**Plastic granulator for in-house scrap**

**Who needs it and why**
- Moulding shops that throw away crates, canisters and other bulky rejects. They want to cut them to granulate beside the line and use the plastic again.
- Colours change often, so the machine has to be cleaned out often.

**Volume**
- 40 machines a year.

**Work**
- Takes pieces up to 600 x 400 x 300 mm, at 350 kg/h.
- The granulate passes a 15 mm round hole.
- Blunt knives can be resharpened and used again.

**Feeding and safety**
- Scrap is thrown in by hand from the floor. The lower edge of the feed opening is no higher than 2,300 mm.
- The shortest way for an arm from that opening to the knives is at least 1,000 mm.
- Nothing that gives access to the knives opens before they stand still.
- Emergency stops at the feed opening, the front and the rear.

**Cleaning**
- One person opens everything that the plastic touches, with the mains isolated and without a crane.
- Nobody lifts a part heavier than 20 kg.

**Space and mass**
- Floor space 1,700 mm wide and 2,000 mm deep.
- Ceiling at 3,600 mm. 700 mm behind the machine is free for opening it.
- No more than 2,700 kg, for the customer's forklift.
- Stands free on a concrete floor, indoors, in dust.

**Connections**
- 400 V three-phase, fused at 63 A. A control cabinet stands apart.
- The customer's suction duct, 120 mm, comes to the right-hand side. Its blower draws about 1,000 m³/h.

## Design

**How much rotor the scrap needs**

The largest piece is 600 x 400 mm in plan. I make the chamber 800 mm wide and its mouth 532 mm from front to rear, so the piece drops in flat. The rotor cuts on a 420 mm circle.

I estimate a mean cutting torque of 500 N·m. At 474 rpm (49.6 rad/s) that is 25 kW. A 22 kW motor falls short, and a 37 kW motor would draw about 68 A through a 63 A fuse. A 30 kW motor draws 55 A.

Coupled directly, a 1,475 rpm motor would drive the knives at 32 m/s, and a gearbox would take every shock in its teeth. Five SPB belts from 180 to 560 mm give 474 rpm and 10.4 m/s. The large pulley is also the flywheel: its rim of about 105 kg at 0.26 m stores some 8.7 kJ. The rotor gets 194 x 3.11 x 0.96 = 580 N·m, and 1,450 N·m at the motor's peak. That peak is my load case: 1,450 / 0.21 = 6.9 kN at a knife edge. A dead jam adds the flywheel's shock, which has to be tested.

**One row cuts at a time**

Three knife rows pass two rows of bed knives set 180 degrees apart, so the six cuts of each turn follow one another. The edges are skewed by 2 degrees, which lets each cut run along the edge.

A skewed straight edge does not lie on a cylinder. One 793 mm knife would stand 0.46 mm proud at its ends and strike the bed knife, which is set 0.35 mm away. Two 396 mm knives in a V stand only 0.11 mm proud, which leaves a gap of 0.24 to 0.35 mm.

The knives are D2, hardened and ground. Each is bolted to the trailing side of its carriers, so the cut pulls on the screws. With 5.3 kN of the edge force square to the seat, and the knife prying about its heel, each of the four M16 screws sees under 20 kN, even with the cut at the knife's end. Tightened to 280 N·m they clamp with 280 / (0.2 x 0.016) = 87 kN.

Slots allow 8 mm of regrinding. Two screws in the knife's back set its width in a gauge, off the machine. The bed knives are set in place by push and pull screws.

**A chamber that keeps its bores in line**

A cast chamber would need a large pattern for 40 pieces a year, and bolted walls could shift under the knives. I weld two 40 mm side plates, two knife beams and two walls, all S355, and cut both 500 mm bores after welding. Bolt-in liners of 8 mm, 450 HB steel take the wear above the rotor.

The 22220 roller bearings sit outside the chamber. Dust has to pass a labyrinth on the end disc, and then falls out through a hole before it reaches the seal. The belts' middle is 64 mm outboard of the left bearing's middle, because the flywheel is dished over the bearing cover.

**Arms out, hopper away**

The sill is at 2,054 mm. From there an arm has 570 mm of sloping chute and about 620 mm of hopper before it meets the knives. Three hanging flaps hold back flying pieces.

To clean, the hopper must leave the chamber. Its weight gives about 2,130 N·m about a rear hinge, which is 1.7 kN even at the chute's mouth and too much for a person. Two 40 mm cylinders give at least 3,060 N·m at 25 bar. With the mains isolated an electric pump is no help, so a hand pump feeds them: 2 x 12.6 cm² x 46 cm / 25 cm³ is 46 double strokes.

Tilted by 90 degrees, the hopper would reach 1.1 m behind the machine. At 45 degrees it reaches 0.58 m. The hinge lies 205 mm behind the middle of the rear legs, so their soles run back to a third pair of mounts.

**The screen comes down to the floor**

The screen is 6 mm plate wrapped 145 degrees round the rotor, about 5 mm from the knives, with 1,147 holes of 12 mm. A cradle hinged under the chamber would leave someone crouching to pull out a 14 kg screen and scoop up granulate.

Instead, the screen lies in a bin carried by two lift arms. They swing down 41.5 degrees until two wheels and a castor touch the floor, and the bin rolls out forward. The screen then slides out endwise. One 40 mm cylinder gives 1,075 N·m against an estimated 590.

Below the screen a trough leads to a 120 mm spigot. At 1,000 m³/h the air moves at 26 m/s in its 116 mm bore. Air from slots in the trough's far end, set by a damper, sweeps it along its length.

**Nothing opens while the rotor coasts**

The rotor has no brake and coasts for an estimated 70 s. One locked cover hides the levers of all three latches. While shut it also blocks the pump line, so neither hopper nor bin can be driven open. This cover, the cleaning door and the rotor lock are released only after 180 s and when a sensor sees the flywheel stand still. A key release would open a lock without that check while the rotor coasts, so the locks have none: springs shut them, and only current frees them. While the mains are isolated, a 24 V battery in the cabinet feeds timer, locks and the sensors of flywheel and hopper, for the cleaning door is freed only when the hopper reads shut. Three locks at 0.4 A, two sensors at 0.05 A and an estimated 0.3 A for timer and standstill monitor make 1.6 A. A 7 Ah battery that has aged to half still lasts 3.5 / 1.6 = 2.2 h. If it is flat the machine stays shut until the mains return.

**Processes for 40 a year**

- Plates and sheets are cut from drawings without tooling, then bent or welded. Tabs locate the hopper's 6 mm walls. Faces that must agree are machined after welding.
- The bearing housings (ductile iron) and the flywheel (grey iron) are sand-cast. Their dished shapes would waste most of a solid blank, and a simple pattern suffices. The flywheel's dished sides have 2 degrees of draft.
- Shaft, pins and bearing covers are turned.

Motor, belts, taper bushes, bearings, seals, cylinders, pump, valves, latches, wheels, mounts and switches are bought.

**Order of assembly**

1. Weld and machine the chamber, screw on the legs, fit the liners.
2. Pass the complete rotor through a side bore, then fit housings and bearings. Set the bed knives.
3. Fit sockets, junction box and cable clips, then lower the frame over the lift with its bin.
4. Fit motor base, motor, flywheel and belts.
5. Set the hopper on its hinges and pin the cylinders.
6. Fit guard, pump, latches, cover, hoses and cables; bleed and test.

**Check against the brief**

The model that follows has no sound enclosure yet, which holds up its release.

- 350 kg/h: to be tested. After the belts' loss the rotor has 4 kW above my estimate.
- Granulate through 15 mm: met, 12 mm holes.
- Piece of 600 x 400 x 300 mm: it fits the 792 mm throat and the chamber mouth. Whether the rotor draws it in is to be tested.
- Resharpening: met, 8 mm on rotor and bed knives.
- Sill: met, 2,054 mm. Arm's way: met, about 1.2 m.
- Locked until standstill: met with the control power off, because no lock opens without current. With power on, from mains or battery, to be tested.
- Emergency stops: met, one at each place.
- One person, mains isolated: the battery feeds the locks; the force on the pump lever is to be tested.
- Lifting: met, the screen weighs 14 kg.
- Floor space: met without the enclosure, 1,500 x 1,800 mm.
- Ceiling: met, 3.20 m at the highest point of the swing. Space behind: met, 0.58 m.
- Mass: estimated at 2,300 to 2,450 kg without the enclosure, to be weighed.
- Supply: met in running, 55 A; the start is to be tested. Duct: met, 120 mm spigot on the right; it swings some 270 mm with the lift, so 1 m of flexible hose with two clamps, not in the model yet, comes with the machine, to end the duct.
- Standing free: six mounts rated at 1,200 kg each; vibration is to be tested.
- Dust: labyrinths and shaft seals guard the bearings, and the junction box is IP65; a trial under load has to show what still gets in.

Weak spots, of which I accept the first and the third:
- Without a brake, every cleaning starts with a three-minute wait.
- The motor's rocking frequency, estimated at 35 Hz, lies between one and two times its running speed (24.6 and 49 Hz), so it needs measuring before release. If it comes out near the lower, the motor's arms must be made stiffer; if near the upper, less stiff.
- The left bearing can be reached only with guard and flywheel off.
- There is no sound enclosure, and I have no figure for noise. It can harm the hearing of whoever feeds the machine, so it has to be measured there under load and an enclosure designed to suit, for which the floor space leaves 200 mm in width and in depth, and the forklift 250 kg unless it is carried separately.

design.py (build123d, millimetres) builds the pieces and their assembly, and ends with product, the parts list, where each made piece names the folder of its shop programs. Its other words: bodies: what moves as one, the first standing still; joins: how the copies of a body hold; joints: a tree, each at 0 in the pose drawn; after: joints that move first; stops: copies that meet at the end of a range; loops: pins that close a linkage; couples: gears, screws, belts and cables; followers: pushed along until they touch; order: each copy with the way it comes from, and how far; show: about six seconds of the product at work; pushed: stays until it is moved on; limbs: a latch, tab or flap that bends as part of its piece; yearly: how many are made in a year; spec: the ratings, loads, sizes and flows of such a product; drives: what moves each axis; tools: tool points with their payload; harnesses: wires and cables with their ends, holds and runs, cut to length; fills: oil, gas, sand, potting or vacuum in a vessel, not drawn; tolerances: datums, sizes and fits that matter, by piece. Part 1 of 8:

FILE: design.py
"""Plastic granulator with a 420 x 800 rotor, a tilting hopper and a screen bin that is lowered onto its wheels.

x runs along the rotor, y rearward from its axis, z up from the floor. Side outlines are (y, z).
The chamber is laid out in (u, t): u runs rearward down the knife plane from the rotor's axis, t stands square on it.
The lift and the bin's trough are laid out along and across the lift arms, from their pivot.
A third number at a corner is its radius.
"""
import math

from build123d import *


def turned(point, angle, origin=(0, 0)):
    c, s = math.cos(math.radians(angle)), math.sin(math.radians(angle))
    return (origin[0] + point[0] * c - point[1] * s, origin[1] + point[0] * s + point[1] * c, *point[2:])


def about(datum, points):
    return [(p[0] - datum[0], p[1] - datum[1], *p[2:]) for p in points]


def heading(start, end):
    return math.degrees(math.atan2(end[1] - start[1], end[0] - start[0]))


def circle_of(count, diameter, start):
    return [turned((diameter / 2, 0), start + k * 360 / count) for k in range(count)]


def grid(xs, ys):
    return [(x, y) for x in xs for y in ys]


def mirrored(half):
    return [*half, *[(-p[0], *p[1:]) for p in reversed(half)]]


# ---- Standard parts
PITCH = {4: 0.7, 5: 0.8, 6: 1, 8: 1.25, 10: 1.5, 12: 1.75, 16: 2, 20: 2.5}
CLEAR = {4: 4.5, 5: 5.5, 6: 6.6, 8: 9, 10: 11, 12: 13.5, 16: 17.5}  # ISO 273, medium
CAP_HEAD = {4: (7, 3), 5: (8.5, 4), 6: (10, 5), 8: (13, 6), 10: (16, 8), 12: (18, 10), 16: (24, 14)}  # ISO 4762: head, key
BUTTON_HEAD = {6: (10.5, 3.3, 4), 8: (14, 4.4, 5)}  # ISO 7380: head, height, key
HEXAGON = {8: (13, 5.3, 6.8), 10: (16, 6.4, 8.4), 12: (18, 7.5, 10.8), 16: (24, 10, 14.8)}  # ISO 4017 and 4032: across flats, head, nut
LOCKNUT = {5: (8, 4.7, 6.2), 6: (10, 5.2, 7)}  # ISO 7040: across flats, hexagon, height
WELD_NUT, WELD_NUT_HOLE = (10, 17, 8), 12.5  # DIN 929: thread, across flats, height
WASHER = (17, 30, 3)  # ISO 7089 M16
KNIFE_WASHER = (17, 45, 6)  # DIN 6340, hardened; it covers the knife's slot at every setting
LOCK_WASHER = {6: (6.5, 10.8, 1.8), 8: (8.7, 13.5, 2.5)}  # DIN 25201
SUNK_HEAD = (17.92, 5)  # ISO 10642 M8: head, key
SHOULDER_SCREW = {10: (8, 13, 16, 7, 5), 12: (10, 16, 18, 8, 6)}  # ISO 7379: thread, its length, head, height, key
EYE_BOLT = (16, 27, 35, 63, 35, 62)  # DIN 580: thread, its length, collar, ring outside and inside, height
GROOVE_D, GROOVE_W, CIRCLIP_T = {20: 19, 25: 23.9}, 1.3, 1.2  # DIN 471
CIRCLIP = {20: (4, 2.6, 3.6), 25: (4.4, 3, 4.2)}  # lugs, back, gap
PIN_D, PIN_PLAY, PIN_HEAD, END_PLAY = 20, 0.1, 5, 0.5
SIDES = (1, -1)  # right, left

# ---- Cutting chamber
AXIS = (0, 832)
TILT = 22.5  # of the knife plane, front high
HALF, SIDE_T = 400, 40
OUTER = HALF + SIDE_T
FRONT_Y, REAR_Y, BOTTOM_Z, TOP_Z = -452, 614, 400, 1183
NOSE = [(-372, TOP_Z), (FRONT_Y, 1098)]
ARCH = [(-280, BOTTOM_Z), (-280, 508, 20), (195, 458, 10), (205, 468, 10), (395, 448, 10), (395, BOTTOM_Z)]  # clears the lift
RELIEF, RELIEF_DEEP = [(FRONT_Y, BOTTOM_Z), (260, BOTTOM_Z), (260, 535, 20), (-232, 550, 20), (-232, 606, 20), (FRONT_Y, 606)], 15  # for the bin's forks
SIDE_BORE, SPIGOT_PLAY = 500, 0.04  # H7 on g6
SLING_D, SLING_HOLES = 36, [(-291, 1056), (338, 783)]
POST_HOLES, SPARE_HOLES = [(-291, 1132), (405, 898), (355, 685)], [(475, 633), (595, 581)]
BLIND_POST = (-400, 700)
EYE_BOLT_Y, SPARE_TAP_Y = -349, -300
SLING_COVER, SLING_COVER_SCREWS = (76, 48), grid((-30, 30), (0,))


def chamber(u, t):
    return turned((u, t), -TILT, AXIS)


def t_at(u, z):
    return (z - chamber(u, 0)[1]) / math.cos(math.radians(TILT))


def u_at(t, y):
    return (y - chamber(0, t)[0]) / math.cos(math.radians(TILT))


SWEEP_R = 216  # the beams' inner faces
FRONT_BEAM_U, FRONT_BEAM_T = -478, 40
REAR_BEAM_U, REAR_BEAM_T = 331, 80
FRONT_WALL_U = (-306, -266)
REAR_WALL_U, REAR_WALL_FOOT = (226, 256), 52
BAIL_SLOT_U, BAIL_SLOT_W = (-400, -346), 64

# ---- Wear plates, let into the side plates above the rotor
WEAR_T, WEAR_PLAY, WEAR_CORNER, WEAR_TIP = 8, 0.5, 12, 122
WEAR_U, WEAR_FOOT = (FRONT_WALL_U[1] + 2, REAR_WALL_U[0] - 2), FRONT_BEAM_T + 2
WEAR_POCKET = [(*chamber(WEAR_U[0], WEAR_FOOT), WEAR_CORNER), chamber(WEAR_U[1], WEAR_FOOT), *[chamber(u, t_at(u, TOP_Z + 30)) for u in WEAR_U[::-1]]]
WEAR_SCREWS, WEAR_SINK = [(-165, 1065), (-20, 1135), (130, 1145), (280, 1145), (175, 1065), (250, 1000)], 18.5

# ---- Bed knives
CUT_R, KNIFE_GAP = 210, 0.35
BED_T, BED_L, BED_BACK, BED_RELIEF = 25, 399, 295, 15
BED_EDGE = math.sqrt((CUT_R + KNIFE_GAP) ** 2 - BED_T ** 2)
BED_X = HALF / 2
BED_BOLT_U, BED_BOLT_STEP, BED_SLOT, BED_SLOT_W, BED_SINK = 252, 135, 10, 18, 18
BED_BOLT_X = [s * BED_X + k * BED_BOLT_STEP for s in SIDES for k in (-1, 0, 1)]
CLAMP_SECTION = [(225, BED_T), (BED_BACK, BED_T), (BED_BACK, 50), (233, 50), (225, 28)]
RAIL_U, BAR_L = (306, 331), 780
RAIL_SCREW_X, ADJUSTER_X = (-360, -120, 120, 360), (-315, -85, 85, 315)
PULL_PAIR, PULL_L = 60, 55
PULL_X = [s * BED_X + k * PULL_PAIR / 2 for s in SIDES for k in SIDES]
KEEPER_U, KEEPER_T, KEEPER_GROOVE, KEEPER_RUN_OUT = (258, 282), 37.5, (14, 6.5), 16
KEEPERS = [chamber(-u, -KEEPER_T) for u in KEEPER_U]
STRIP_T, STRIP_H, STRIP_FOOT, STRIP_SETTING = 3, 32, CLAMP_SECTION[2][1], 4
STRIP_SCREWS = grid((-340, -170, 0, 170, 340), (68,))

# ---- Rotor
ROWS, ROTOR_POSE = 3, 90
KNIFE_L, KNIFE_W, KNIFE_T, KNIFE_X = 396, 100, 22, 198.5
KNIFE_LEAN, KNIFE_BEVEL, KNIFE_SKEW = 50, 40, 2  # the halves of a row form a V
KNIFE_BOLT_S, KNIFE_BOLT_PAIR, KNIFE_BOLT_L = 64, 46, 55
KNIFE_SLOT, KNIFE_SHOULDER, SETTING_L = 9, 114, 25  # 8 can be ground off a knife's width
STAR_T, STAR_STEP = 80, 200
KNIFE_BOLTS = [a * STAR_STEP / 2 + b * KNIFE_BOLT_PAIR / 2 for a in SIDES for b in SIDES]
STAR_ARM, STAR_ROOT = [(28, 34), (28, -18), (142, -18, 10)], (92, 88, 30)  # from the knife's edge; radius, angle, fillet
STAR_X = {"inner": KNIFE_X - STAR_STEP / 2, "outer": KNIFE_X + STAR_STEP / 2}
DISC_D, DISC_T = 426, 20
MAZE_R, MAZE_DEEP = (150, 162), 6
SHAFT_D, LAND_D, SEAT_D, NECK_D, END_D = 130, 115, 100, 90, 80
STAR_BORE = SHAFT_D + 0.1
BEARING_X, BEARING_D, BEARING_W = 458, 180, 46  # 22220
NUT_D, NUT_W = 130, 22
THREAD_START, THREAD_END, NECK_END, SHAFT_END = 508, 528, 552, 652
NUT_PITCH, RELIEF_D, RELIEF_X = 2, 97, 502  # DIN 76
SEAT_FIT, CENTRE_THREAD = 0.02, (20, 42)  # m6; DIN 332-D, which takes an eye bolt
KEY_W, KEY_H, KEY_L, KEY_DEEP = 22, 14, 80, 9  # DIN 6885 A
INNER_SEAL, OUTER_SEAL, INNER_SEAL_X = (LAND_D, 140, 12), (NECK_D, 110, 12), 440  # DIN 3760

# ---- Bearing housings, measured outward from the side plate
FLANGE_D, FLANGE_T, FLANGE_CIRCLE, DISH_D, HUB_D, HUB_H = 590, 20, 550, 446, 260, 68
SPIGOT_H, RING_T = 18, 21.5
FLANGE_SCREWS = circle_of(8, FLANGE_CIRCLE, TILT)
JACKING_HOLES = circle_of(4, FLANGE_CIRCLE, 0)
RING_SCREWS = circle_of(12, 470, -TILT)
COVER_SCREWS = circle_of(6, 228, -TILT)
COVER_D, COVER_T, CAP_D, CAP_H = 248, 8, 194, 35
CAP_ROOM, DRAIN_H = (164, 22), 15
SEAL_SHOULDER = (NECK_D + 6, 4)  # on the drive cover: bore, thickness
BEARING_FLOAT, BEARING_PLAY = 4, 0.15
CAP_SPIGOT, COVER_SPIGOT = 2.5, OUTER + HUB_H - BEARING_X - BEARING_W - BEARING_PLAY
COVER_SPIGOT_D, LOCATING_RING_D, WEAR_RING_D = BEARING_D - 0.1, BEARING_D - 0.4, (DISC_D + 2, SIDE_BORE - 0.4)
DUST_HOLE, DUST_HOLE_D = (0, -142), 10
PURGE_PORT, PURGE_WAY, PURGE_THREAD = turned((sum(MAZE_R) / 2, 0), 50), 4, (10, 1, 8)  # M10 x 1, DIN 3852
GREASE_X, GREASE_PIPE, GREASE_STUD, NIPPLE_THREAD = BEARING_X + BEARING_W / 2, (10, 3), (8, 12), (6, 8)
GREASE_SOCKET = (GREASE_PIPE[0] + 0.1, 14)  # keeps a push of the grease gun off the thread
GREASE_PIPE_L = {"Grease pipe": 175, "Long grease pipe": 243}  # the left one rises through the belt guard
STAY_W, STAY_REACH, STAY_H, STAY_SCREWS = 70, 66, 30, grid((-27, 27), (-19,))
PURGE_PIPE, PURGE_COUPLING, PURGE_KNEE, PURGE_TOP = (6, 1, 12), (8, 23), (-15, 1070), TOP_Z + 16  # tube, wall, bend; the coupling's floor and height
DRAIN_PIPE, DRAIN_THREAD, DRAIN_PIPE_H = (16, 2, 32), (16, 1.5, 12), 19  # tube, wall, bend
DRAIN_KNEES_Z, DRAIN_SPOUT = (685, 508), 34  # its bends are of 45 degrees

# ---- Legs
LEG_Y = (-360, 476)
LEG_W, LEG_D, LEG_T, LEG_TOP = 154, 145, 10, 602
LEG_KNEE_Z, SHELF_Z = (472, 395), 390
LEG_SCREWS = grid((-38, 38), (428, 562))
LEG_TIE_HOLES = [(115, 440), (115, 290), (37, 290), (37, 106)], [(115, 368), (115, 180)]
MOUNT_X, MOUNT_D, MOUNT_H, MOUNT_STUD = 513, 146, 50, 100
SOLE_T, SOLE_W, SOLE_L = 15, 154, 168
SOLE_Z = MOUNT_H + SOLE_T
OUTRIGGER_Y, OUTRIGGER_END = 952, 996
GUSSET_X, GUSSET_Z = 570, 368
LEG_FACE = [y - LEG_W / 2 for y in LEG_Y]
HOSE_LUG, HOSE_LUG_SIZE = (512, 183), (36, 36, 12)

# ---- Belt drive
FLYWHEEL_D, PULLEY_D, BELTS = 560, 180, 5
GROOVE_STEP, GROOVE_EDGE, GROOVE_WIDE, GROOVE_OVER, GROOVE_DEEP, GROOVE_ANGLE = 19, 12.5, 14, 3.5, 18, 38  # SPB, ISO 4183
BELT_H = 13
PULLEY_X = -495  # inner faces
PULLEY_W = 2 * GROOVE_EDGE + (BELTS - 1) * GROOVE_STEP
FLYWHEEL_W, FLYWHEEL_RIM_R, FLYWHEEL_WEB, FLYWHEEL_HUB_R, FLYWHEEL_HUB_END = 205, 235, (95, 125), 100, 154
FLYWHEEL_DRAFT, FLYWHEEL_SLINGS = 2, circle_of(3, 340, 0)
BIG_BUSH = (127, 88.9, 122.68, (0, 105, 255), (52, 180))  # 3535: cone, length, circle of the half holes, screws, jacking holes
SMALL_BUSH = (85.5, 44.5, 82.55, (0, 180), (90,))  # 2517
KEY_X = PULLEY_X - FLYWHEEL_HUB_END + BIG_BUSH[1] / 2
BUSH_TAPER, BUSH_KEYWAY, GRUB_D, GRUB_PITCH, GRUB_L = 4, 130, 12.7, 25.4 / 12, 24.3
BUSH_GRIP, GRUB_HOLE_L = 0.06, 32  # the cone closes the bore by so much
MOTOR_U, MOTOR_T, MOTOR_X = 892, 280, -485
MOTOR_AXIS = chamber(MOTOR_U, MOTOR_T)
MOTOR_H, MOTOR_A, MOTOR_B, MOTOR_C, MOTOR_FOOT_T, MOTOR_TOE = 200, 318, 305, 133, 25, 26  # IEC 200L B3
MOTOR_D, MOTOR_L, MOTOR_SHAFT, MOTOR_KEY, MOTOR_BOX, MOTOR_BOX_H = 397, 660, (55, 110), (16, 31.5), 210, 305
MOTOR_RAIL_X = (MOTOR_X + MOTOR_C, MOTOR_X + MOTOR_C + MOTOR_B)
MOTOR_RAIL_U, MOTOR_RAIL_W = (630, 1135), 60
T_SLOT = (18, 30, 12, 30)  # DIN 650: throat, room, its height, floor
BOLT_WINDOW_U, BOLT_WINDOW = 820, (20, 32, 20)  # lets the T-slot bolts in: run, width, depth
TENSION_BLOCK, TENSION_H, TENSION_L = (25, 40, 35), 16, 130
MOTOR_RPM, MOTOR_NM, MOTOR_EYE = 1475, 194, (0, 205, -335)

# ---- Motor base
BASE_H = 40  # of arms, beams and rails alike
MOTOR_ARM_U, MOTOR_ARM_HOLES = (540, 898), (725, 780, 845)
BASE_END_U, BASE_END_T = (660, 980), 6
BASE_BEAM_U, BASE_BEAM_W, MOTOR_ARM_X = (700, 875), 80, HALF - BASE_H / 2
BASE_SCREW_SINKS = (0, 13)
TAIL_U, TAIL_T = 770, (-70, -10)  # the left side plate runs on along its arm, which puts the motor's rocking at 35 Hz, between one and two times its speed
TAIL = [*[(*chamber(TAIL_U, t), 10) for t in TAIL_T], (*chamber(u_at(TAIL_T[1], REAR_Y), TAIL_T[1]), 10)]
BASE_WINDOW_U, BASE_WINDOW, PLUG_U, PLUG_D = 895, (100, 20), 775, 16

# ---- Belt guard
GUARD_X, GUARD_T, GUARD_LOW = -735, 3, 397
GUARD_KNEE_Y, GUARD_SLOPE = 325, 20
GUARD_REAR = 1200
GUARD_IN, STAY_TOP = -OUTER - 1, TOP_Z - GUARD_T - 1


def guard_top(y):
    return TOP_Z - (y - GUARD_KNEE_Y) * math.tan(math.radians(GUARD_SLOPE))


GUARD_PATH = [(GUARD_REAR, GUARD_LOW), (GUARD_REAR, guard_top(GUARD_REAR)), (GUARD_KNEE_Y, TOP_Z), *NOSE, (FRONT_Y, GUARD_LOW)]
GUARD_NOTCHES, GUARD_NOTCH_X = [(-157, -37), (-22, 7), (304, 611)], -497  # round cylinder bracket, pipes and hinge arm
GUARD_LIP_Y, GUARD_LIP = 495, (100, 30)
GUARD_HANDLE_AT = grid((30, 620), (930,))
VENT, VENT_STEP, VENT_COUNT, VENT_FIELDS = (100, 6), 20, 12, [(750, 500), (930, 780)]
GUARD_LEG_X, GUARD_TRAY_Z, TRAY_Y, TRAY_END = -592, 533, (LEG_FACE[0] + LEG_W + 4, LEG_FACE[1] - 4), (15, 110)
DRAIN_STAY_TOP, DRAIN_SLOT_W = GUARD_TRAY_Z - GUARD_T - 1, DRAIN_PIPE[0] + 4
STAY_TAPS = [(y, top + z) for top in (STAY_TOP, DRAIN_STAY_TOP) for y, z in STAY_SCREWS]
GUARD_BACK_Y, GUARD_BACK_STEP, GUARD_BACK_SCREWS = 570, (612, 1045), grid((592,), (450, 580, 980))
GUARD_TAB_W, GUARD_TAB_REACH, GUARD_TAB_T, GUARD_TAB_Y, GUARD_TAB_Z = 26, 18, 8, (900, 1172), 440
GUARD_TABS = [(turned((0, GUARD_T + GUARD_TAB_REACH), angle, at), angle) for at, angle in (  # they tie the guard's back to its floor, rear and top
    ((GUARD_TAB_Y[0], GUARD_LOW), 0), ((GUARD_REAR, GUARD_TAB_Z), 90), ((GUARD_TAB_Y[1], guard_top(GUARD_TAB_Y[1])), 180 - GUARD_SLOPE))]
BELT_HATCH, BELT_HATCH_AT, BELT_COVER, BELT_COVER_SCREWS = (130, 150), (-595, 560), (160, 220), grid((0,), (-95, 95))
GUARD_EYE, GUARD_EYE_AT, GUARD_EYE_D = (60, 55, 8), (-665, 318), 26  # over the guard's centre of gravity
MOTOR_HOLE_D, MOTOR_TRAVEL, TAKE_UP = 372, 80, 30  # the rest of the travel lets the belts be laid in
SHIELD, SHIELD_SCREWS = (-270, 238, -230, 192), grid((-80, 80), (-212,))
LOCK_R, LOCK_D, LOCK_TRAVEL, LOCK_BODY, LOCK_HANDLE_AT = 258, 20, 50, (40, 125), 72
LOCK_TIP, LOCK_TAIL, LOCK_STEM_D, LOCK_SLOT_W, LOCK_SPOT_FACE = -17, LOCK_HANDLE_AT + 15, 10, 10.1, (13, 2)
DETENT_AT, DETENT_GROOVE, DETENT_NOSE = 14, (2.5, 1.15), LOCK_D / 2 + 0.3
PLUNGER_L, PLUNGER_BALL, PLUNGER_STROKE = 16, 4.5, 1.5
LOCK_PLATE_T, LOCK_PLATE, LOCK_POSTS = 10, [(190, 660, 15), (380, 660, 15), (445, 940, 20), (225, 875, 15)], POST_HOLES[1:]
SHOTBOLT_AT, SHOTBOLT, SHOTBOLT_FLANGE, SHOTBOLT_HOLES = 38, (36, 75), (60, 40, 4), grid((-24, 24), (0,))
SHOT_PIN_D, SHOT_PIN, SHOT_STROKE = 8, (-17, 32), 8
SHOT_COLLAR = (16, 3)
SPEED_SENSOR_AT, SPEED_SENSOR, SPEED_NUT = turned((LOCK_R, 0), -30), (12, 1, 65), (17, 4)  # M12 x 1; it counts the flywheel's lock holes
GUARD_POST_AF, GUARD_POST_L, GUARD_POST_STUD, GUARD_POST_TAP = 24, -GUARD_X - GUARD_T - OUTER, (12, 22), (10, 22)

# ---- Hopper
HINGE, HOPPER_TILT, HINGE_PIN_D, HINGE_BUSH_D = (681, 1152), 45, 25, 32
HINGE_ARM_T = 55
HINGE_ARM = [(306, 1051), (608, 1051), (608, 1116, 10), (714, 1116), (714, TOP_Z), (306, TOP_Z)]
HINGE_SCREWS = [*grid((332, 450), (1077, 1157)), (564, 1157)]
HINGE_SLING, HINGE_EYE_BOLTS = (534, 1113), (400, 530)
WALL, COLLAR_T, LUG_T = 6, 10, 15
HOPPER_IN = 403
HOPPER_OUT = HOPPER_IN + WALL
LUG_X = HOPPER_OUT + COLLAR_T
SHIM_D, SHIM_T = 35, 5  # shims change sides of each lug to suit the width of the welded hopper
HINGE_GRIP = OUTER + HINGE_ARM_T - LUG_X + SHIM_T
HOPPER_FRONT, HOPPER_BACK, SIDE_EDGES = -164, 598, (-170, 612)
ROOF_Z, ROOF_HALF, ROOF_REAR = 2771, 417, 615
TAB_L, TAB_PROUD, TAB_PLAY = 132, 8, 0.2
SIDE_TABS_Y, BACK_TABS_X, BACK_TABS_Z, FRONT_TAB_Z = (28, 413), (-207, 207), (1551, 2577), 1490
ROOF_HOLES, CHUTE_HOLES, LIFT_HOLE_D = grid((-349, 349), (223,)), grid((-218, 218), (-370,)), 16
COLLAR_Z, COLLAR_REAR, COLLAR_FRONT_T = 1352, 625, 15
COLLAR_FOOT, COLLAR_HEAD = (-150, TOP_Z), (-171, COLLAR_Z)
LUG_OUTLINE = [(265, 1210), (630, 1210, 10), (630, 1120, 40), (704, 1049, 60), (757, 986), (800, 1020, 40), (700, 1315, 70), (265, 1315)]
SLIDE_PLATE = ((388, TOP_Z + 3.5), (593, 1480))  # its lower edge lies on the rear wall
IMPACT_PLATE = ((544, 1892), (592, 2360))
PANEL_GAP, PANEL_RIB_X, PANEL_RIB = 8, 280, (20, 320)  # the impact plate's middle opens with the door
BOSS, BOSS_D, BOSS_T, STUD_D, RIB_T = (305, 1790), 130, 10, 35, 8
DOOR_HINGE, DOOR_HINGE_Z, DOOR_HINGE_SIZE = (406, 622), (1649, 1953, 2257), (20, 20)
DOOR_X, DOOR_Z, DOOR_LAP, DOOR_SWING = (-390, 393), (1580, 2326), 50, 120
CHECK_STROKE, CHECK_ROD, CHECK_TUBE, CHECK_BORE, CHECK_EYE = 250, 10, 28, 24, (22, 15)  # the door check, an oil damper
CHECK_NECK, CHECK_BASE, CHECK_PISTON, CHECK_GUIDE = 45, 8, 15, 25
CHECK_BARREL = CHECK_NECK + CHECK_BASE + CHECK_PISTON + CHECK_STROKE + CHECK_GUIDE
CHECK_OPEN = CHECK_BARREL + CHECK_STROKE + CHECK_NECK
CHECK_LUG_X, CHECK_LUG, CHECK_LUG_NOSE = 280, (180, 78, 12), 16  # foot, reach, thickness
CHECK_SCREW = (10, CHECK_EYE[1] + 2 * END_PLAY)
HATCH_CORNER, HATCH_FRAME, HATCH_FRAME_T, HATCH_SEAL, HATCH_SEAL_T = 50, (-12, 18), 4, (2, 14), 9
DOOR_KNOBS = grid((-365,), (1750, 2156))

# ---- Feed chute
FRAME_T, FRAME_HALF, FRAME_Z = 10, 436, (1606, 2799)
CHUTE_T = 4
THROAT_Y, THROAT_HALF, THROAT_Z = HOPPER_FRONT - FRAME_T, 400, (1652, 2765)
MOUTH_Y, MOUTH_HALF, SILL_Z, FLARE_Y = -577, 530, 2054, -512
CHUTE_PLAN = [(MOUTH_HALF, MOUTH_Y), (MOUTH_HALF, FLARE_Y), (THROAT_HALF, THROAT_Y)]
CHUTE_SCREWS = [*[(x, z) for z in (1620, 2785) for x in (-363, 0, 363)], *grid((-421, 421), (1686, 2202, 2718))]
FLAP_W, MOUTH_FLAP_W, FLAP_T, FLAP_SWING = 784, 1000, 4, 35
FLAPS = {"Front flap": (-262, THROAT_Z[1], 1015), "Rear flap": (197, ROOF_Z, 609), "Mouth flap": (-505, THROAT_Z[1], 770)}  # y, top, length
FLAP_BAR, FLAP_SLIT = (15, 30), 3
FLAP_SCREWS = {wide: [(pitch * k, -FLAP_BAR[1] / 2) for k in range(-each_side, each_side + 1)] for wide, pitch, each_side in ((FLAP_W, 180, 2), (MOUTH_FLAP_W, 155, 3))}
FLAP_ROOT = FLAP_BAR[1] + 10

# ---- Cylinders, pump and valve
RAM_BORE, RAM_ROD, RAM_TUBE, RAM_EYE, RAM_EYE_W, RAM_FORK_W = 40, 25, 50, 40, 25, 45
RAM_NECK, RAM_BASE, RAM_PISTON, RAM_GLAND, RAM_SEAM = 28, 12, 25, 30, 14
OIL_BAR, TILT_BAR = 100, 25  # relief at the pump, and at the hopper spool's ports: twice what the hopper needs, under a third of what its latch holds
TILT_RAM_X, TILT_RAM_FOOT, TILT_STROKE, TILT_EYE = 480, (-80, 1222), 470, 60
BOSS_TILTED = turned(about(HINGE, [BOSS])[0], -HOPPER_TILT, HINGE)
TILT_TRAVEL = math.dist(TILT_RAM_FOOT, BOSS_TILTED) - math.dist(TILT_RAM_FOOT, BOSS)
TILT_OUT = TILT_STROKE - TILT_TRAVEL  # the stroke ends at full tilt
STUD_L = TILT_RAM_X - RAM_EYE_W / 2 - END_PLAY - HOPPER_OUT
BRACKET_T, SPACER_T = 20, 30
BRACKET_OUTLINE = [(-155, 1142), (-40, 1142), (-40, 1190), (-68, 1242, 16), (-112, 1246), (-155, 1202)]
BRACKET_SCREWS = [(-135, 1163), (-62, 1163)]
LIFT_RAM_FOOT, LIFT_STROKE, LIFT_OUT = (364, 88), 120, 70  # the floor ends the drop; the rest of the stroke would lower the wheels further
TILT_BARREL, LIFT_BARREL = (RAM_NECK + RAM_BASE + RAM_PISTON + RAM_GLAND + stroke for stroke in (TILT_STROKE, LIFT_STROKE))
RAM_LUG_T, RAM_LUG_R = 15, 22
VALVE_Y, VALVE_PLATE_T, VALVE_PLATE_X, VALVE_Z, VALVE_LEG = -432, 8, 611, (1049, 1151), 112
VALVE_BODY_X, VALVE_BODY_D, VALVE_BODY_H = (462, 610), 52, 82
VALVE_SCREWS, VALVE_LEG_SCREWS = grid((474, 598), (1100,)), grid((-345,), (1075, 1125))
SPOOL_X, RELIEF_VALVE_X, LEVER_Z, LEVER_L, LEVER_THROW = (511, 542), 478, 1173, 172, 12
HOSE_RAIL_X, HOSE_RAIL_Z, HOSE_RAIL = 474, 1128, (8, 205, 30)
PUMP_X, PUMP_Z, TANK = 538, 440, (148, 142, 168)
TANK_WALL, TANK_FILLER, TANK_DRAIN = 3, (-55, -26, 0), (0, -40, -TANK[2])
PUMP_PLATE, PUMP_FLANGE_T = (184, 160, 12), 6
PUMP_SCREWS = grid((-83, 83), (-15, -90))
ROCKER_AT, ROCKER_THROW, ROCKER_STUD, ROCKER_STUD_AT = (-12, -62, 58), 30, (16, 16), (0, -34, 52)
PUMP_LEVER, PUMP_LEVER_AT, LEVER_CLIPS, LEVER_CLIP_H = (25, 520), (540, 630), grid((540,), (760, 1037)), 22
LEVER_THREAD = (ROCKER_STUD[0], ROCKER_STUD[1] + 4)

# ---- Oil lines
PORT_D, PORT_PITCH, PORT_STUD, OIL_WAY = 13.16, 25.4 / 19, 12, 4  # G1/4, ISO 1179
UNION_D, UNION_PITCH, UNION_GRIP, HOSE_D = 12, 1.5, 8, 8  # 6L, ISO 8434-1
COUPLING_L, TEE_H, TEE_LEG, BANJO_H, BANJO_LEG, HOSE_END_L, ELBOW = 17, 26, 19, 9, 22, 34, (36, 20)
HOLDING_SPAN, HOLDING_W, HOLDING_H, HOLDING_PORTS_X, HOLDING_SEATS_X, HOLDING_PIPE = (30, 124), 40, 30, (66, 110), 62, 8
HOLDING_BAR, LOWERING_BAR = (60, 130), 40  # the counterbalance valves of hopper and lift; the relief on the lift's way down
COVER_VALVE_AT, COVER_VALVE, COVER_VALVE_FOOT, COVER_VALVE_HOLES = (233, 168), (28, 76), (56, 8), grid((0,), (-21, 21))  # on the front wall, under the latch cover
COVER_VALVE_PORTS, COVER_TAPPET, COVER_TAPPET_STROKE = [(COVER_VALVE[0] / 2, 0, z) for z in (15, 39)], (12, 16, 3), 8  # stem, collar and its height
HOSE_HOLE, HOSE_HOLE_D = chamber(-333, 150), 30
RAM_PORT_H, BANJO_WAYS = RAM_TUBE / 2 + 11, (150, -150, -30)  # right, left, lift
WORK_PORTS, SUPPLY_PORT_X, PUMP_PORTS = grid(SPOOL_X, (1116, 1084)), (RELIEF_VALVE_X, 576), [(53, -44, 46), (53, -74, 46)]

# ---- Lift
PIVOT, ARM_RISE, LIFT_DROP = (360, 420), 6, 41.5
ARM_X, ARM_W, ARM_H, ARM_WALL, ARM_SPAN = 463, 40, 50, 4, (-555, -125)
CHEEK_T, CHEEK_H, CHEEK_L = 8, 56, 150
CRANK, CARRY_PINS, CARRY_PIN_X = -92, (-535, -235), 398
CARRY_COLLAR_D = 30
TORQUE_TUBE_AT, TORQUE_TUBE = -48, (48, 5)
PIVOT_BLOCK_T, PIVOT_BLOCK_R = 30, 25
LIFT_PIN_GRIP = ARM_W + 2 * CHEEK_T
OUTLET_AT, OUTLET_D, OUTLET_WALL, OUTLET_X, OUTLET_GROOVE, OUTLET_BEAD = (-367, -108), 120, 2, (392, 582), 26, (4, 0.6)
OUTLET_TAPER = 1  # the stub's swaged end is turned
DOCK_T, DOCK_OUTLINE = 6, [(-95, 293, 20), (39, 174, 30), (88, 240, 60), (70, 418, 10), (-90, 434, 10)]
OUTLET_PAD, OUTLET_PAD_X, SADDLE_SPAN, SADDLE_LOW = (-460, -256), (460, 510), (-460, -298), -85


def on_arm(along, across):
    return turned((along, across), -ARM_RISE, PIVOT)


def from_floor(y, z):
    """Where a point of the lowered bin lies when the bin is shut."""
    return turned((y - PIVOT[0], z - PIVOT[1]), -LIFT_DROP, PIVOT)


LIFT_RAM_HEAD = on_arm(CRANK, 0)

# ---- Screen bin
BIN_HALF, BIN_SIDE_T, BIN_T, BIN_FLOOR_T = 396, 6, 4, 8
BIN_IN = BIN_HALF - BIN_SIDE_T
BIN_U, BIN_TOP_T, BIN_KNEE_T = -RAIL_U[1], -BED_T, -204  # the latches draw its front against the adjuster rail
BIN_BACK_Y, BIN_BACK_T = 185, -82
BIN_FLOOR, BIN_FOOT = (-622, -176), -608
BIN_FRONT = [chamber(BIN_U, BIN_TOP_T), chamber(BIN_U, BIN_KNEE_T), on_arm(BIN_FOOT, 0)]
BIN_BACK = [(BIN_BACK_Y, on_arm(BIN_FLOOR[1], 0)[1]), chamber(u_at(BIN_BACK_T, BIN_BACK_Y), BIN_BACK_T)]
BIN_STEP_T = -56  # clears the clamp bar
RIM = (24, 4)
SCREEN_R, SCREEN_T, SCREEN_FROM, SCREEN_WRAP = 215, 6, 168, 145
SCREEN_HOLE, SCREEN_STEP, SCREEN_ROW_ANGLE, SCREEN_ROWS, SCREEN_COLUMNS = 12, 20, 4.6, 31, 37
LEDGE_T, LEDGE_R, SCREEN_HALF = 15, 245, BIN_IN - 4
LAP, LAP_FROM, LAP_WRAP = (12, 4), 165, 150  # from the front knives to the rear beam
CRADLE_X, CRADLE_T = (-126, 126), 12
CRADLE_FOOT, CRADLE_BELLY = 298, [(-130, 560, 80), (181, 560)]
WELD_HOLE_D, WELD_HOLES_T, WELD_HOLES_LOW, PAD_WELD_HOLES = 8, (-64, -125, -186), (27, 154, 281), grid((-32, 32), (-23, 23))  # plug welds
SCREEN_STOP, SCREEN_LIP, SCREEN_LIP_AT = (24, 8), (8, 10), SCREEN_FROM - 0.25
HORN_T, HORN_GAP = -32, 1
BIN_SEAL, BIN_SEAL_R, BIN_SEAL_WRAP, PIPE_SEAL_SQUEEZE = (9, 6), 224, SCREEN_WRAP + 2, 1.5
BEAM_SEAL, BEAM_SEAL_U, BEAM_SEAL_ROOM = (12, 9), 234, 4
TROUGH_HALF, TROUGH_T, TROUGH_END_T, TROUGH_SPAN = 294, 3, 6, (-566, -184)
TROUGH_END = [(-572, -BIN_FLOOR_T), (-572, -58), (-425, -145), (-380, -232, 15), (-332, -232, 15), (-300, -145), (-178, -40), (-178, -BIN_FLOOR_T)]
BIN_SLIDE_RISE = 96
INLET_W, INLET_AT, INLET_R, INLET_TOP = 18, (-36, -12, 12, 36), 46, 3  # too narrow for a hand, ISO 13857
DAMPER, DAMPER_SCREWS, DAMPER_TRAVEL, DAMPER_OPEN = (150, 85, 3), grid((-65, 65), (20,)), 68, 34
FORK_T, FORK_TOP, FORK_FLANK = 15, 45, PIN_D / 2 + PIN_PLAY  # the pin bears on the slot's upper flank and its end
FORK_ROOM = (0.4, 4)  # under the pin: the latched bin holds the arms up by its front forks, and the rear ones take up the errors of welding
WHEEL_D, WHEEL_W, AXLE_D, AXLE_L = 80, 30, 12, 40
WHEEL_AT, CASTOR_AT = from_floor(195, WHEEL_D / 2), from_floor(-331, WHEEL_D / 2)
WHEEL_BLOCK = (56, 32, 25)
CASTOR_TRAIL_Y, CASTOR_H, CASTOR_PLATE, CASTOR_HOLES = -36, 62, (90, 70), grid((-36, 36), (-27, 27))
POST, POST_WALL, POST_PAD, POST_PAD_AT, PAD_T = 40, 4, 84, 68, 6

# ---- Latches and their cover
LATCH_X, LATCH_PIVOT_H, BAIL_PIN, BAIL_HALF, BAIL_D = 172, 26.5, (-28, 25), 23, 8
LATCH_BASE, LATCH_HOLES = (-55, 15, 42, 4), grid((-45, 5), (-35, 35))  # tail, nose, half width, thickness
CATCH_PLATE, CATCH_HOLES = (-28, 18, 38, 6), grid((-20, 10), (-31, 31))
BIN_LATCH_T, BIN_REACH, HOPPER_LATCH_T, HOPPER_REACH = 80, 192, 175, 117
LATCH_THROW = 90
BAIL_MAGNET, BAIL_MAGNET_T = (47.6, 22.2, 9.5), 13
LID_U, LID_HALF, LID_T, LID_SPAN, LID_CHEEK = -411, 268, 3, (53, 209), 48
LID_LIP, LID_LIP_HALF, LID_WINDOW = (31, 16), 257, ((70, 120), (131, 195))
LID_HOLE_D, LID_HOLES = 16, grid((-197, 197), (87,))
LID_HINGE, LID_KNUCKLE_X, LID_KNUCKLE_W, LID_PIN_D, LID_SWING = (-421, 52), 240, 20, 8, 99.5
LID_POST_X, LID_POST_W, LID_POST_D, LID_POST_TOP = LID_HALF - LID_T, 15, 45, 204
KNOB_AT, KNOB_D, KNOB_L = (-385, 190), 56, 52
HANDLE_T, HANDLE, HANDLE_HOLES = 124, (128, 22, 28), grid((-54, 54), (0,))
INTERLOCK_X, INTERLOCK_T, INTERLOCK, TONGUE_ON_LIP = 105, 130, (40, 140, 60), 22
INTERLOCK_HOLES, INTERLOCK_GRIP, TONGUE_HOLES = [(-12, -58), (12, 10)], 30, grid((-7, 25), (0,))
TONGUE_FOOT, TONGUE_PAD = ((-13, 31), (-10, 10)), ((-17, 35), (-10, 10))

# ---- Interlocks and emergency stops
SENSOR, SENSOR_HOLES, SENSOR_GRIP, SENSOR_GAP = (36, 26, 13), grid((-28, -14), (0,)), 9, 2  # half of the assured range
HOPPER_SENSOR = (-25, TOP_Z + SENSOR_GAP)  # on the collar, far from the hinge; it reads the side plate's top
BIN_SENSOR = (turned((12, FORK_TOP + SENSOR_GAP), -LIFT_DROP, on_arm(CARRY_PINS[0], 0)), 270 - LIFT_DROP)  # reads the bin's front fork, far from the pivot
DOOR_LOCK_AT, DOOR_TONGUE_AT = (-260, 1545), (0, 40, 78)
TONGUE_ARM, TONGUE_LEG = (20, 12), (45, 65)
FEED_STOP, REAR_STOP = (296, 2010), (290, 1430)  # beside the feed mouth, and under the cleaning door
FRONT_STOP = (358, 84)  # on the chamber's front wall, between the latch cover and the control valve
STOP_BOX, STOP_HOLES, STOP_SPLIT, STOP_WALL, STOP_TERMINALS = (68, 53), [(-20, -27), (20, 27)], 27, 2.5, -7

# ---- Wiring
JUNCTION, JUNCTION_AT, JUNCTION_WALL, JUNCTION_LID_H = (230, 280, 90), (110, 338), 4, 20
JUNCTION_HOLES, JUNCTION_LID_SCREWS = grid((-80, 80), (-122, 122)), grid((-105, 105), (-130, 130))
RAIL_AT, RAIL_L, RAIL_SCREWS = (-30, 0, 8), 260, grid((0,), (-90, 90))  # EN 60715, 35 x 7.5
TERMINAL_W, TERMINAL_L, TERMINAL_H, TERMINAL_ENTRY, END_CLAMP_W = 5.2, 47.7, 49.5, 25, 9.5
CIRCUITS = {"rear": 4, "door": 6, "feed": 4, "hopper": 4, "ptc": 2, "front": 4, "lock": 6, "guard": 10, "bin": 4}  # cores, from the top terminal down
TERMINAL_Y = [(k - sum(CIRCUITS.values()) / 2) * TERMINAL_W for k in range(sum(CIRCUITS.values()) + 1)]  # the last is earth
GLAND_Y, GLAND_Z = {name: (k - (len(CIRCUITS) - 1) / 2) * 28 for k, name in enumerate(CIRCUITS)}, RAIL_AT[2] + TERMINAL_ENTRY
GLAND, GLAND_PITCH, GLAND_THREAD = {16: (19, 25), 32: (36, 36)}, 1.5, 8  # EN 62444: across flats, height
SENSOR_CABLE, CONTROL_CABLE, MOTOR_CABLE = 5, 7, 21
GLAND_KINDS = {"Sensor": ("rear", "feed", "hopper", "ptc", "bin", "thermistor", "feed stop", "rear stop", "front", "front stop"),
               "Control": ("door", "lock", "guard", "switch", "door switch", "earth"), "Motor": ("motor", "power")}
SENSOR_LEAD = (-30, SENSOR[1] / 2, SENSOR[2] / 2)
INTERLOCK_GLAND, INTERLOCK_ROOM = (-INTERLOCK[0] / 2, -38, 15), 34
CONTROL_SOCKET, CONTROL_SOCKET_HOLES, CONTROL_CUT_OUT = (93, 43, 29), grid((-51.5, 51.5), (-16, 16)), (82, 35)  # size 16B
CONTROL_INSERT, CONTROL_PIN_STEPS, CONTROL_PIN_GRID = 18, (5.6, 4.6), (12, 6)
POWER_TERMINALS, POWER_EARTH_ROOM, GUARD_SOCKET_L = -24, 30, 26
POWER_SOCKET, POWER_SOCKET_AT, POWER_SOCKET_HOLES, POWER_GLAND_Z = (57, 120, 84), (520, 850), grid((-22.5, 22.5), (-66, 66)), 32  # size 24B
MOTOR_BOX_Z, MOTOR_BOX_FLOOR, MOTOR_BOX_SPLIT, MOTOR_BOX_WALL, MOTOR_GLAND_Y = -186, 205, 290, 8, 245
THERMISTOR_GLAND, THERMISTOR_BLOCK_X, THERMISTOR_PITCH = (MOTOR_BOX / 2, MOTOR_GLAND_Y, MOTOR_BOX_Z - 68), (35, 55), 7
MOTOR_LID_SCREWS, MOTOR_BOARD_Y, LID_GRIP = grid((-94, 94), (-94, 94)), 235, 13
MOTOR_STUDS = {name: (-20 - 40 * (k % 2), MOTOR_BOARD_Y, MOTOR_BOX_Z + 22 * (k - 3)) for k, name in enumerate(("U1", "W2", "V1", "U2", "W1", "V2", "PE"))}
GUARD_SOCKET, SOCKET_TAB, SOCKET_TAB_SCREWS = (590, 372), (20, -20, 75), grid((-10, 10), (60,))
CABLE_HOLES, CABLE_HOLE_D = [chamber(285, JUNCTION_AT[1] - GLAND_Y["lock"]), chamber(-324, 58)], 18
FRAME_EARTH, WALL_EARTH, HOPPER_EARTH, LUG_GAP = (505, 660), (360, 450), (260, 1325), 1.5
CLIP_W, CLIP_WALL, CLIP_TAB = 12, 2.3, 1.6
CLIP_PAD, WELD_PAD_T = ((-22, 8), (-8, 8)), 8  # welded pads keep screws out of the scrap's way
CLIPS = {  # on each face: the cable's place, the way to the clip's screw, and its size
    "wall": {**{f"{name} {k}": (x, JUNCTION_AT[1] - GLAND_Y[name], 90, CONTROL_CABLE if name in GLAND_KINDS["Control"] else SENSOR_CABLE)
                for k, x, names in ((1, -125, CIRCUITS), (2, -230, ("door", "guard", "bin"))) for name in names},
             "lock 2": (-230, JUNCTION_AT[1] - GLAND_Y["lock"], 90, 11),
             "side 1": (-230, JUNCTION_AT[1] - (GLAND_Y["feed"] + GLAND_Y["hopper"]) / 2, 90, 9), "earth 1": (WALL_EARTH[0] - 65, WALL_EARTH[1], 90, 5)},
    "inner": {**{f"guard {k}": (425, z, 0, 7) for k, z in enumerate((850, 730, 610), 3)}, "guard 6": (495, 505, 55, 7), "guard 7": (550, 460, 35, 7),
              **{f"bin {k}": (385, z, 180, 5) for k, z in enumerate((820, 700, 580), 3)}, "bin 6": (325, 510, 90, 5)},
    "relief": {"bin 7": (190, 522, -90, 5), "bin 8": (90, 522, -90, 5), "bin 9": (-20, 505, 90, 5)},
    "outer": {"lock 3": (260, 1055, 60, 11), "lock 4": (155, 1113, 70, 11), "lock 5": (48, 1138, 90, 11), "lock 6": (-96, 1122, 110, 11), "lock 7": (-200, 1075, 125, 11)},
    "beam": {**{f"lock {k}": (-316, x, 180, 11) for k, x in enumerate((-250, -110, -40), 8)}, "front 2": (-316, 105, 180, 5), "front 3": (-316, 235, 180, 5)},
    "guard": {"bolt 1": (475, 740, 20, 5), "speed 1": (455, 625, 80, 5), "speed 2": (320, 635, 80, 5), "pair 1": (560, 555, 30, 9), "pair 2": (GUARD_SOCKET[0], 450, 0, 9)},
    "floor": {"pair 3": (-680, GUARD_SOCKET[0], 90, 9), "pair 4": (-560, GUARD_SOCKET[0], 90, 9)},
    "hopper": {"door 4": (DOOR_LOCK_AT[0] + INTERLOCK_GLAND[1], 1420, 0, 7), "side 3": (-365, 1405, 35, 9),
               **{f"rear {k}": (x, REAR_STOP[1], -90, 5) for k, x in enumerate((-150, 10, 170), 3)}},
    "collar": {"rear 2": (-215, 1260, 0, 5), "door 3": (DOOR_LOCK_AT[0] + INTERLOCK_GLAND[1], 1260, 0, 7), "side 2": (-345, 1260, 0, 9), "earth 2": (HOPPER_EARTH[0], 1260, 0, 5)},
    "flank": {**{f"side {k}": (y, 1455, -90, 9) for k, y in enumerate((520, 290, 60), 4)}, "hopper 2": (-85, 1385, 0, 5), "feed 2": (-70, 1580, 0, 5), "feed 3": (-80, 1800, 20, 5)},
    "flare": {"feed 4": (120, 1985, -55, 5)},
    "right": {"cover 1": (-305, 990, 145, 16), "pump 1": (-400, 870, 180, 16), "pump 2": (-400, 730, 180, 16), "lift 1": (-320, 900, 180, 16), "lift 2": (-285, 690, 205, 16),
              "lift 3": (-125, 545, 250, 16), "lift 4": (60, 520, 270, 16), "lift 5": (230, 525, 270, 16)},
    "top": {"right top": (HALF + SIDE_T / 2, -205, -90, 16), "left top": (-HALF - SIDE_T / 2, -205, -90, 16)},
    "front": {f"cross {k}": (x, 214, 90, 16) for k, x in enumerate((250, 70, -70, -250), 1)},
}


def clip_reach(size):
    return size / 2 + 8.5


def clip_screws(face):
    return [turned((clip_reach(size), 0), angle, at) for *at, angle, size in CLIPS[face].values()]


LOW, HIGH = (Align.CENTER, Align.CENTER, Align.MIN), (Align.CENTER, Align.CENTER, Align.MAX)
UP, DOWN = (0, 0, 1), (0, 0, -1)
CUT, FLIP = Mode.SUBTRACT, Rot(180, 0, 0)


# ---- Sketches and features
def outline(corners):
    if sum(a[0] * b[1] - a[1] * b[0] for a, b in zip(corners, [*corners[1:], corners[0]])) < 0:
        corners = corners[::-1]
    with BuildSketch() as sketch:
        Polygon(*[c[:2] for c in corners], align=None)
        for corner in corners:
            if len(corner) > 2:
                fillet(sketch.vertices().sort_by_distance((*corner[:2], 0))[0], corner[2])
    return sketch.sketch


def folded(path, thick, radius):
    """Section of a bent sheet. The path is its outer face and turns left at every bend."""
    ways = [heading(a, b) for a, b in zip(path, path[1:])]
    outer, inner = [path[0]], [turned((0, thick), ways[0], path[0])]
    for corner, before, after in zip(path[1:], ways, ways[1:]):
        outer.append((*corner, radius + thick))
        inner.append(turned((-thick * math.tan(math.radians(after - before) / 2), thick, radius), before, corner))
    return outline([*outer, path[-1], turned((0, thick), ways[-1], path[-1]), *inner[::-1]])


def block(xs, ys, zs, mode=Mode.ADD):
    with Locations((min(xs), min(ys), min(zs))):
        Box(*(abs(b - a) for a, b in (xs, ys, zs)), align=Align.MIN, mode=mode)


def both(half):
    return (-half, half)


def aim(point, way):
    return Plane(origin=point, z_dir=way).location


def level(points, z):
    return [(p[0], p[1], z) for p in points]


def peg(point, way, diameter, length):
    with Locations(aim(point, way)):
        Cylinder(diameter / 2, length, align=LOW)


def drill(points, way, diameter, depth):
    with Locations(*[aim(p, way) for p in points]):
        Cylinder(diameter / 2, depth, align=LOW, mode=CUT)


def pierce(points, diameter, thick):
    drill(level(points, 0), UP, diameter, thick)

def tap(points, way, size, depth):
    """A blind thread; its core hole goes three pitches deeper."""
    drill(points, way, size, depth)
    drill(points, way, size - PITCH[size], depth + 3 * PITCH[size])


def lathe(profile, mode=Mode.ADD):
    revolve(Plane.XZ * outline(profile), Axis.Z, mode=mode)


def hexagon(flats, z, height, mode=Mode.ADD):
    corners = circle_of(6, flats / math.cos(math.radians(30)), 0)
    extrude(Plane.XY.offset(z) * outline(corners), height, mode=mode)


def plate(corners, thick, holes=()):
    """A flat plate on z = 0; holes are (diameter, places)."""
    with BuildPart() as flat:
        extrude(outline(corners), thick)
        for diameter, places in holes:
            pierce(places, diameter, thick)
    return flat.part


def oblong(xs, ys, *radius):
    return [(xs[0], ys[0], *radius), (xs[1], ys[0], *radius), (xs[1], ys[1], *radius), (xs[0], ys[1], *radius)]


def tube(bore, diameter, length):
    with BuildPart() as ring:
        Cylinder(diameter / 2, length, align=LOW)
        Cylinder(bore / 2, length, align=LOW, mode=CUT)
    return ring.part


def bent_pipe(corners, diameter, wall, radius):
    with BuildPart() as pipe:
        with BuildLine() as centre:
            FilletPolyline(*corners, radius=radius)
        with BuildSketch(Plane(origin=corners[0], z_dir=Vector(corners[1]) - Vector(corners[0]))):
            Circle(diameter / 2)
            Circle(diameter / 2 - wall, mode=CUT)
        sweep(path=centre.wire())
    return pipe.part


# ---- Places
def side(x, at=(0, 0), angle=0):
    """A side outline's frame: its z runs along +x."""
    return Plane(origin=(x, *at[:2]), x_dir=(0, *turned((1, 0), angle)), z_dir=(1, 0, 0)).location


def pair(x, thick, at=(0, 0), angle=0):
    """A flat piece on the right and on the left, its inner face at x."""
    return [side(x, at, angle), side(-x - thick, at, angle)]


def outward(hand, x, at=AXIS):
    """Its z points away from the machine's middle, its y up."""
    return Plane(origin=(hand * x, *at), x_dir=(0, hand, 0), z_dir=(hand, 0, 0)).location


def facing(y, x=0, z=0):
    """A front outline's frame: its z runs along -y."""
    return Pos(x, y, z) * Rot(90, 0, 0)


def slope(start, end):
    """A plate across the machine, whose y runs from start to end."""
    return Pos(0, *start) * Rot(heading(start, end), 0, 0)


def on_front(x, u, t, angle=0):
    """On the chamber's sloping front: z points out of it, y up along it."""
    return Pos(x, *chamber(u, t)) * Rot(90 - TILT, 0, 0) * Rot(0, 0, angle)


def on_back(at):
    """On the hopper's back, at (x, z): its z points out of it, its x up."""
    return Plane(origin=(at[0], HOPPER_BACK + WALL, at[1]), x_dir=UP, z_dir=(0, 1, 0)).location


def left_flare():
    """On the chute's left side: its z points out of it, x from the throat to the mouth, y up from the floor."""
    return Rot(0, 0, 180 - heading(CHUTE_PLAN[2], CHUTE_PLAN[1])) * facing(0, 0, -THROAT_Z[0])


def spots(frames, points, z=0):
    return [frame * Pos(p[0], p[1], z) for frame in frames for p in points]


def knife_seat(row, hand):
    """In the rotor: x runs from the middle of the edge along the seat, y into the star plate."""
    return Rot(0, 0, row * 360 / ROWS) * Pos(CUT_R, 0, hand * KNIFE_X) * Rot(hand * KNIFE_SKEW, 0, 0) * Rot(0, 0, 90 + KNIFE_LEAN)


# ---- Cutting chamber
def side_outline(hand):
    return [(FRONT_Y, BOTTOM_Z), *ARCH, (REAR_Y, BOTTOM_Z), *(TAIL if hand < 0 else []), (REAR_Y, TOP_Z), *NOSE]


def side_plate(hand):
    inside, outside = (0, SIDE_T) if hand > 0 else (SIDE_T, 0)
    inward, out = (0, 0, -hand), (0, 0, hand)
    with BuildPart() as wall:
        extrude(outline(about(AXIS, side_outline(hand))), SIDE_T)
        pierce([(0, 0)], SIDE_BORE, SIDE_T)
        extrude(Plane.XY.offset(inside) * outline(about(AXIS, RELIEF)), hand * RELIEF_DEEP, mode=CUT)
        extrude(Plane.XY.offset(inside) * outline(about(AXIS, WEAR_POCKET)), hand * WEAR_T, mode=CUT)
        pierce(about(AXIS, [*SLING_HOLES, HINGE_SLING]), SLING_D, SIDE_T)
        pierce(about(AXIS, POST_HOLES), 12, SIDE_T)
        pierce(about(AXIS, [*[(y + dy, z) for y in LEG_Y for dy, z in LEG_SCREWS], *HINGE_SCREWS, *BRACKET_SCREWS]), 16, SIDE_T)
        tap(level([(hand * y, z) for y, z in FLANGE_SCREWS], outside), inward, 12, 20)
        tap(level(about(AXIS, WEAR_SCREWS), inside + hand * WEAR_T), out, 8, 15)
        tap(level(about(AXIS, KEEPERS), inside), out, 6, 12)
        tap([(EYE_BOLT_Y, TOP_Z - AXIS[1], SIDE_T / 2)], (0, -1, 0), 16, 30)
        tap([(clip_screws("top")[0][1], TOP_Z - AXIS[1], SIDE_T / 2)], (0, -1, 0), 5, 10)
        if hand > 0:
            pierce(about(AXIS, SPARE_HOLES), 12, SIDE_T)
            pierce(about(AXIS, [HOSE_HOLE]), HOSE_HOLE_D, SIDE_T)
            tap(level(about(AXIS, VALVE_LEG_SCREWS), outside), inward, 8, 16)
            tap(level(about(AXIS, clip_screws("right")), outside), inward, 5, 10)
            tap(level(about(AXIS, LEVER_CLIPS), inside), out, 5, 10)
        else:
            sensor = [turned(p, BIN_SENSOR[1], BIN_SENSOR[0]) for p in SENSOR_HOLES]
            sockets = [turned(p, 0, at) for at, holes in ((POWER_SOCKET_AT, POWER_SOCKET_HOLES), (GUARD_SOCKET, SOCKET_TAB_SCREWS)) for p in holes]
            covers = [turned(p, 0, at) for at in SLING_HOLES for p in SLING_COVER_SCREWS]
            pierce(about(AXIS, CABLE_HOLES), CABLE_HOLE_D, SIDE_T)
            tap(level(about(AXIS, [BLIND_POST]), outside), inward, 12, 25)
            tap(level(about(AXIS, GUARD_BACK_SCREWS), outside), inward, 8, 16)
            tap(level(about(AXIS, clip_screws("outer") + covers + STAY_TAPS), outside), inward, 5, 10)
            tap([(SPARE_TAP_Y, TOP_Z - AXIS[1], SIDE_T / 2)], (0, -1, 0), 8, 16)
            tap(level(about(AXIS, clip_screws("inner") + sockets), inside), out, 5, 10)
            tap(level(about(AXIS, clip_screws("relief")), inside - RELIEF_DEEP), out, 5, 10)
            tap(level(about(AXIS, sensor), inside - RELIEF_DEEP), out, 4, 9)
            tap(level(about(AXIS, [FRAME_EARTH]), inside), out, 8, 15)
    return wall.part


def make_right_side_plate():
    return side_plate(1)


def make_left_side_plate():
    return side_plate(-1)


def wear_plate(hand):
    """Its back lies on z = 0 on the left, its face on the right."""
    (front, rear), foot = (WEAR_U[0] + WEAR_PLAY, WEAR_U[1] - WEAR_PLAY), WEAR_FOOT + WEAR_PLAY
    corners = [(front, foot, WEAR_CORNER), (0, foot), (0, WEAR_TIP), (rear, WEAR_TIP), *[(u, t_at(u, TOP_Z - WEAR_PLAY)) for u in (rear, front)]]
    with BuildPart() as liner:
        extrude(outline([turned(p, -TILT) for p in corners]), WEAR_T)
        pierce([(0, 0)], SIDE_BORE + 2 * WEAR_PLAY, WEAR_T)
        with Locations(*[aim(p, (0, 0, -hand)) for p in level(about(AXIS, WEAR_SCREWS), WEAR_T * (hand < 0))]):
            CounterSinkHole(CLEAR[8] / 2, WEAR_SINK / 2, WEAR_T, 90)
    return liner.part


def make_right_wear_plate():
    return wear_plate(1)


def make_left_wear_plate():
    return wear_plate(-1)
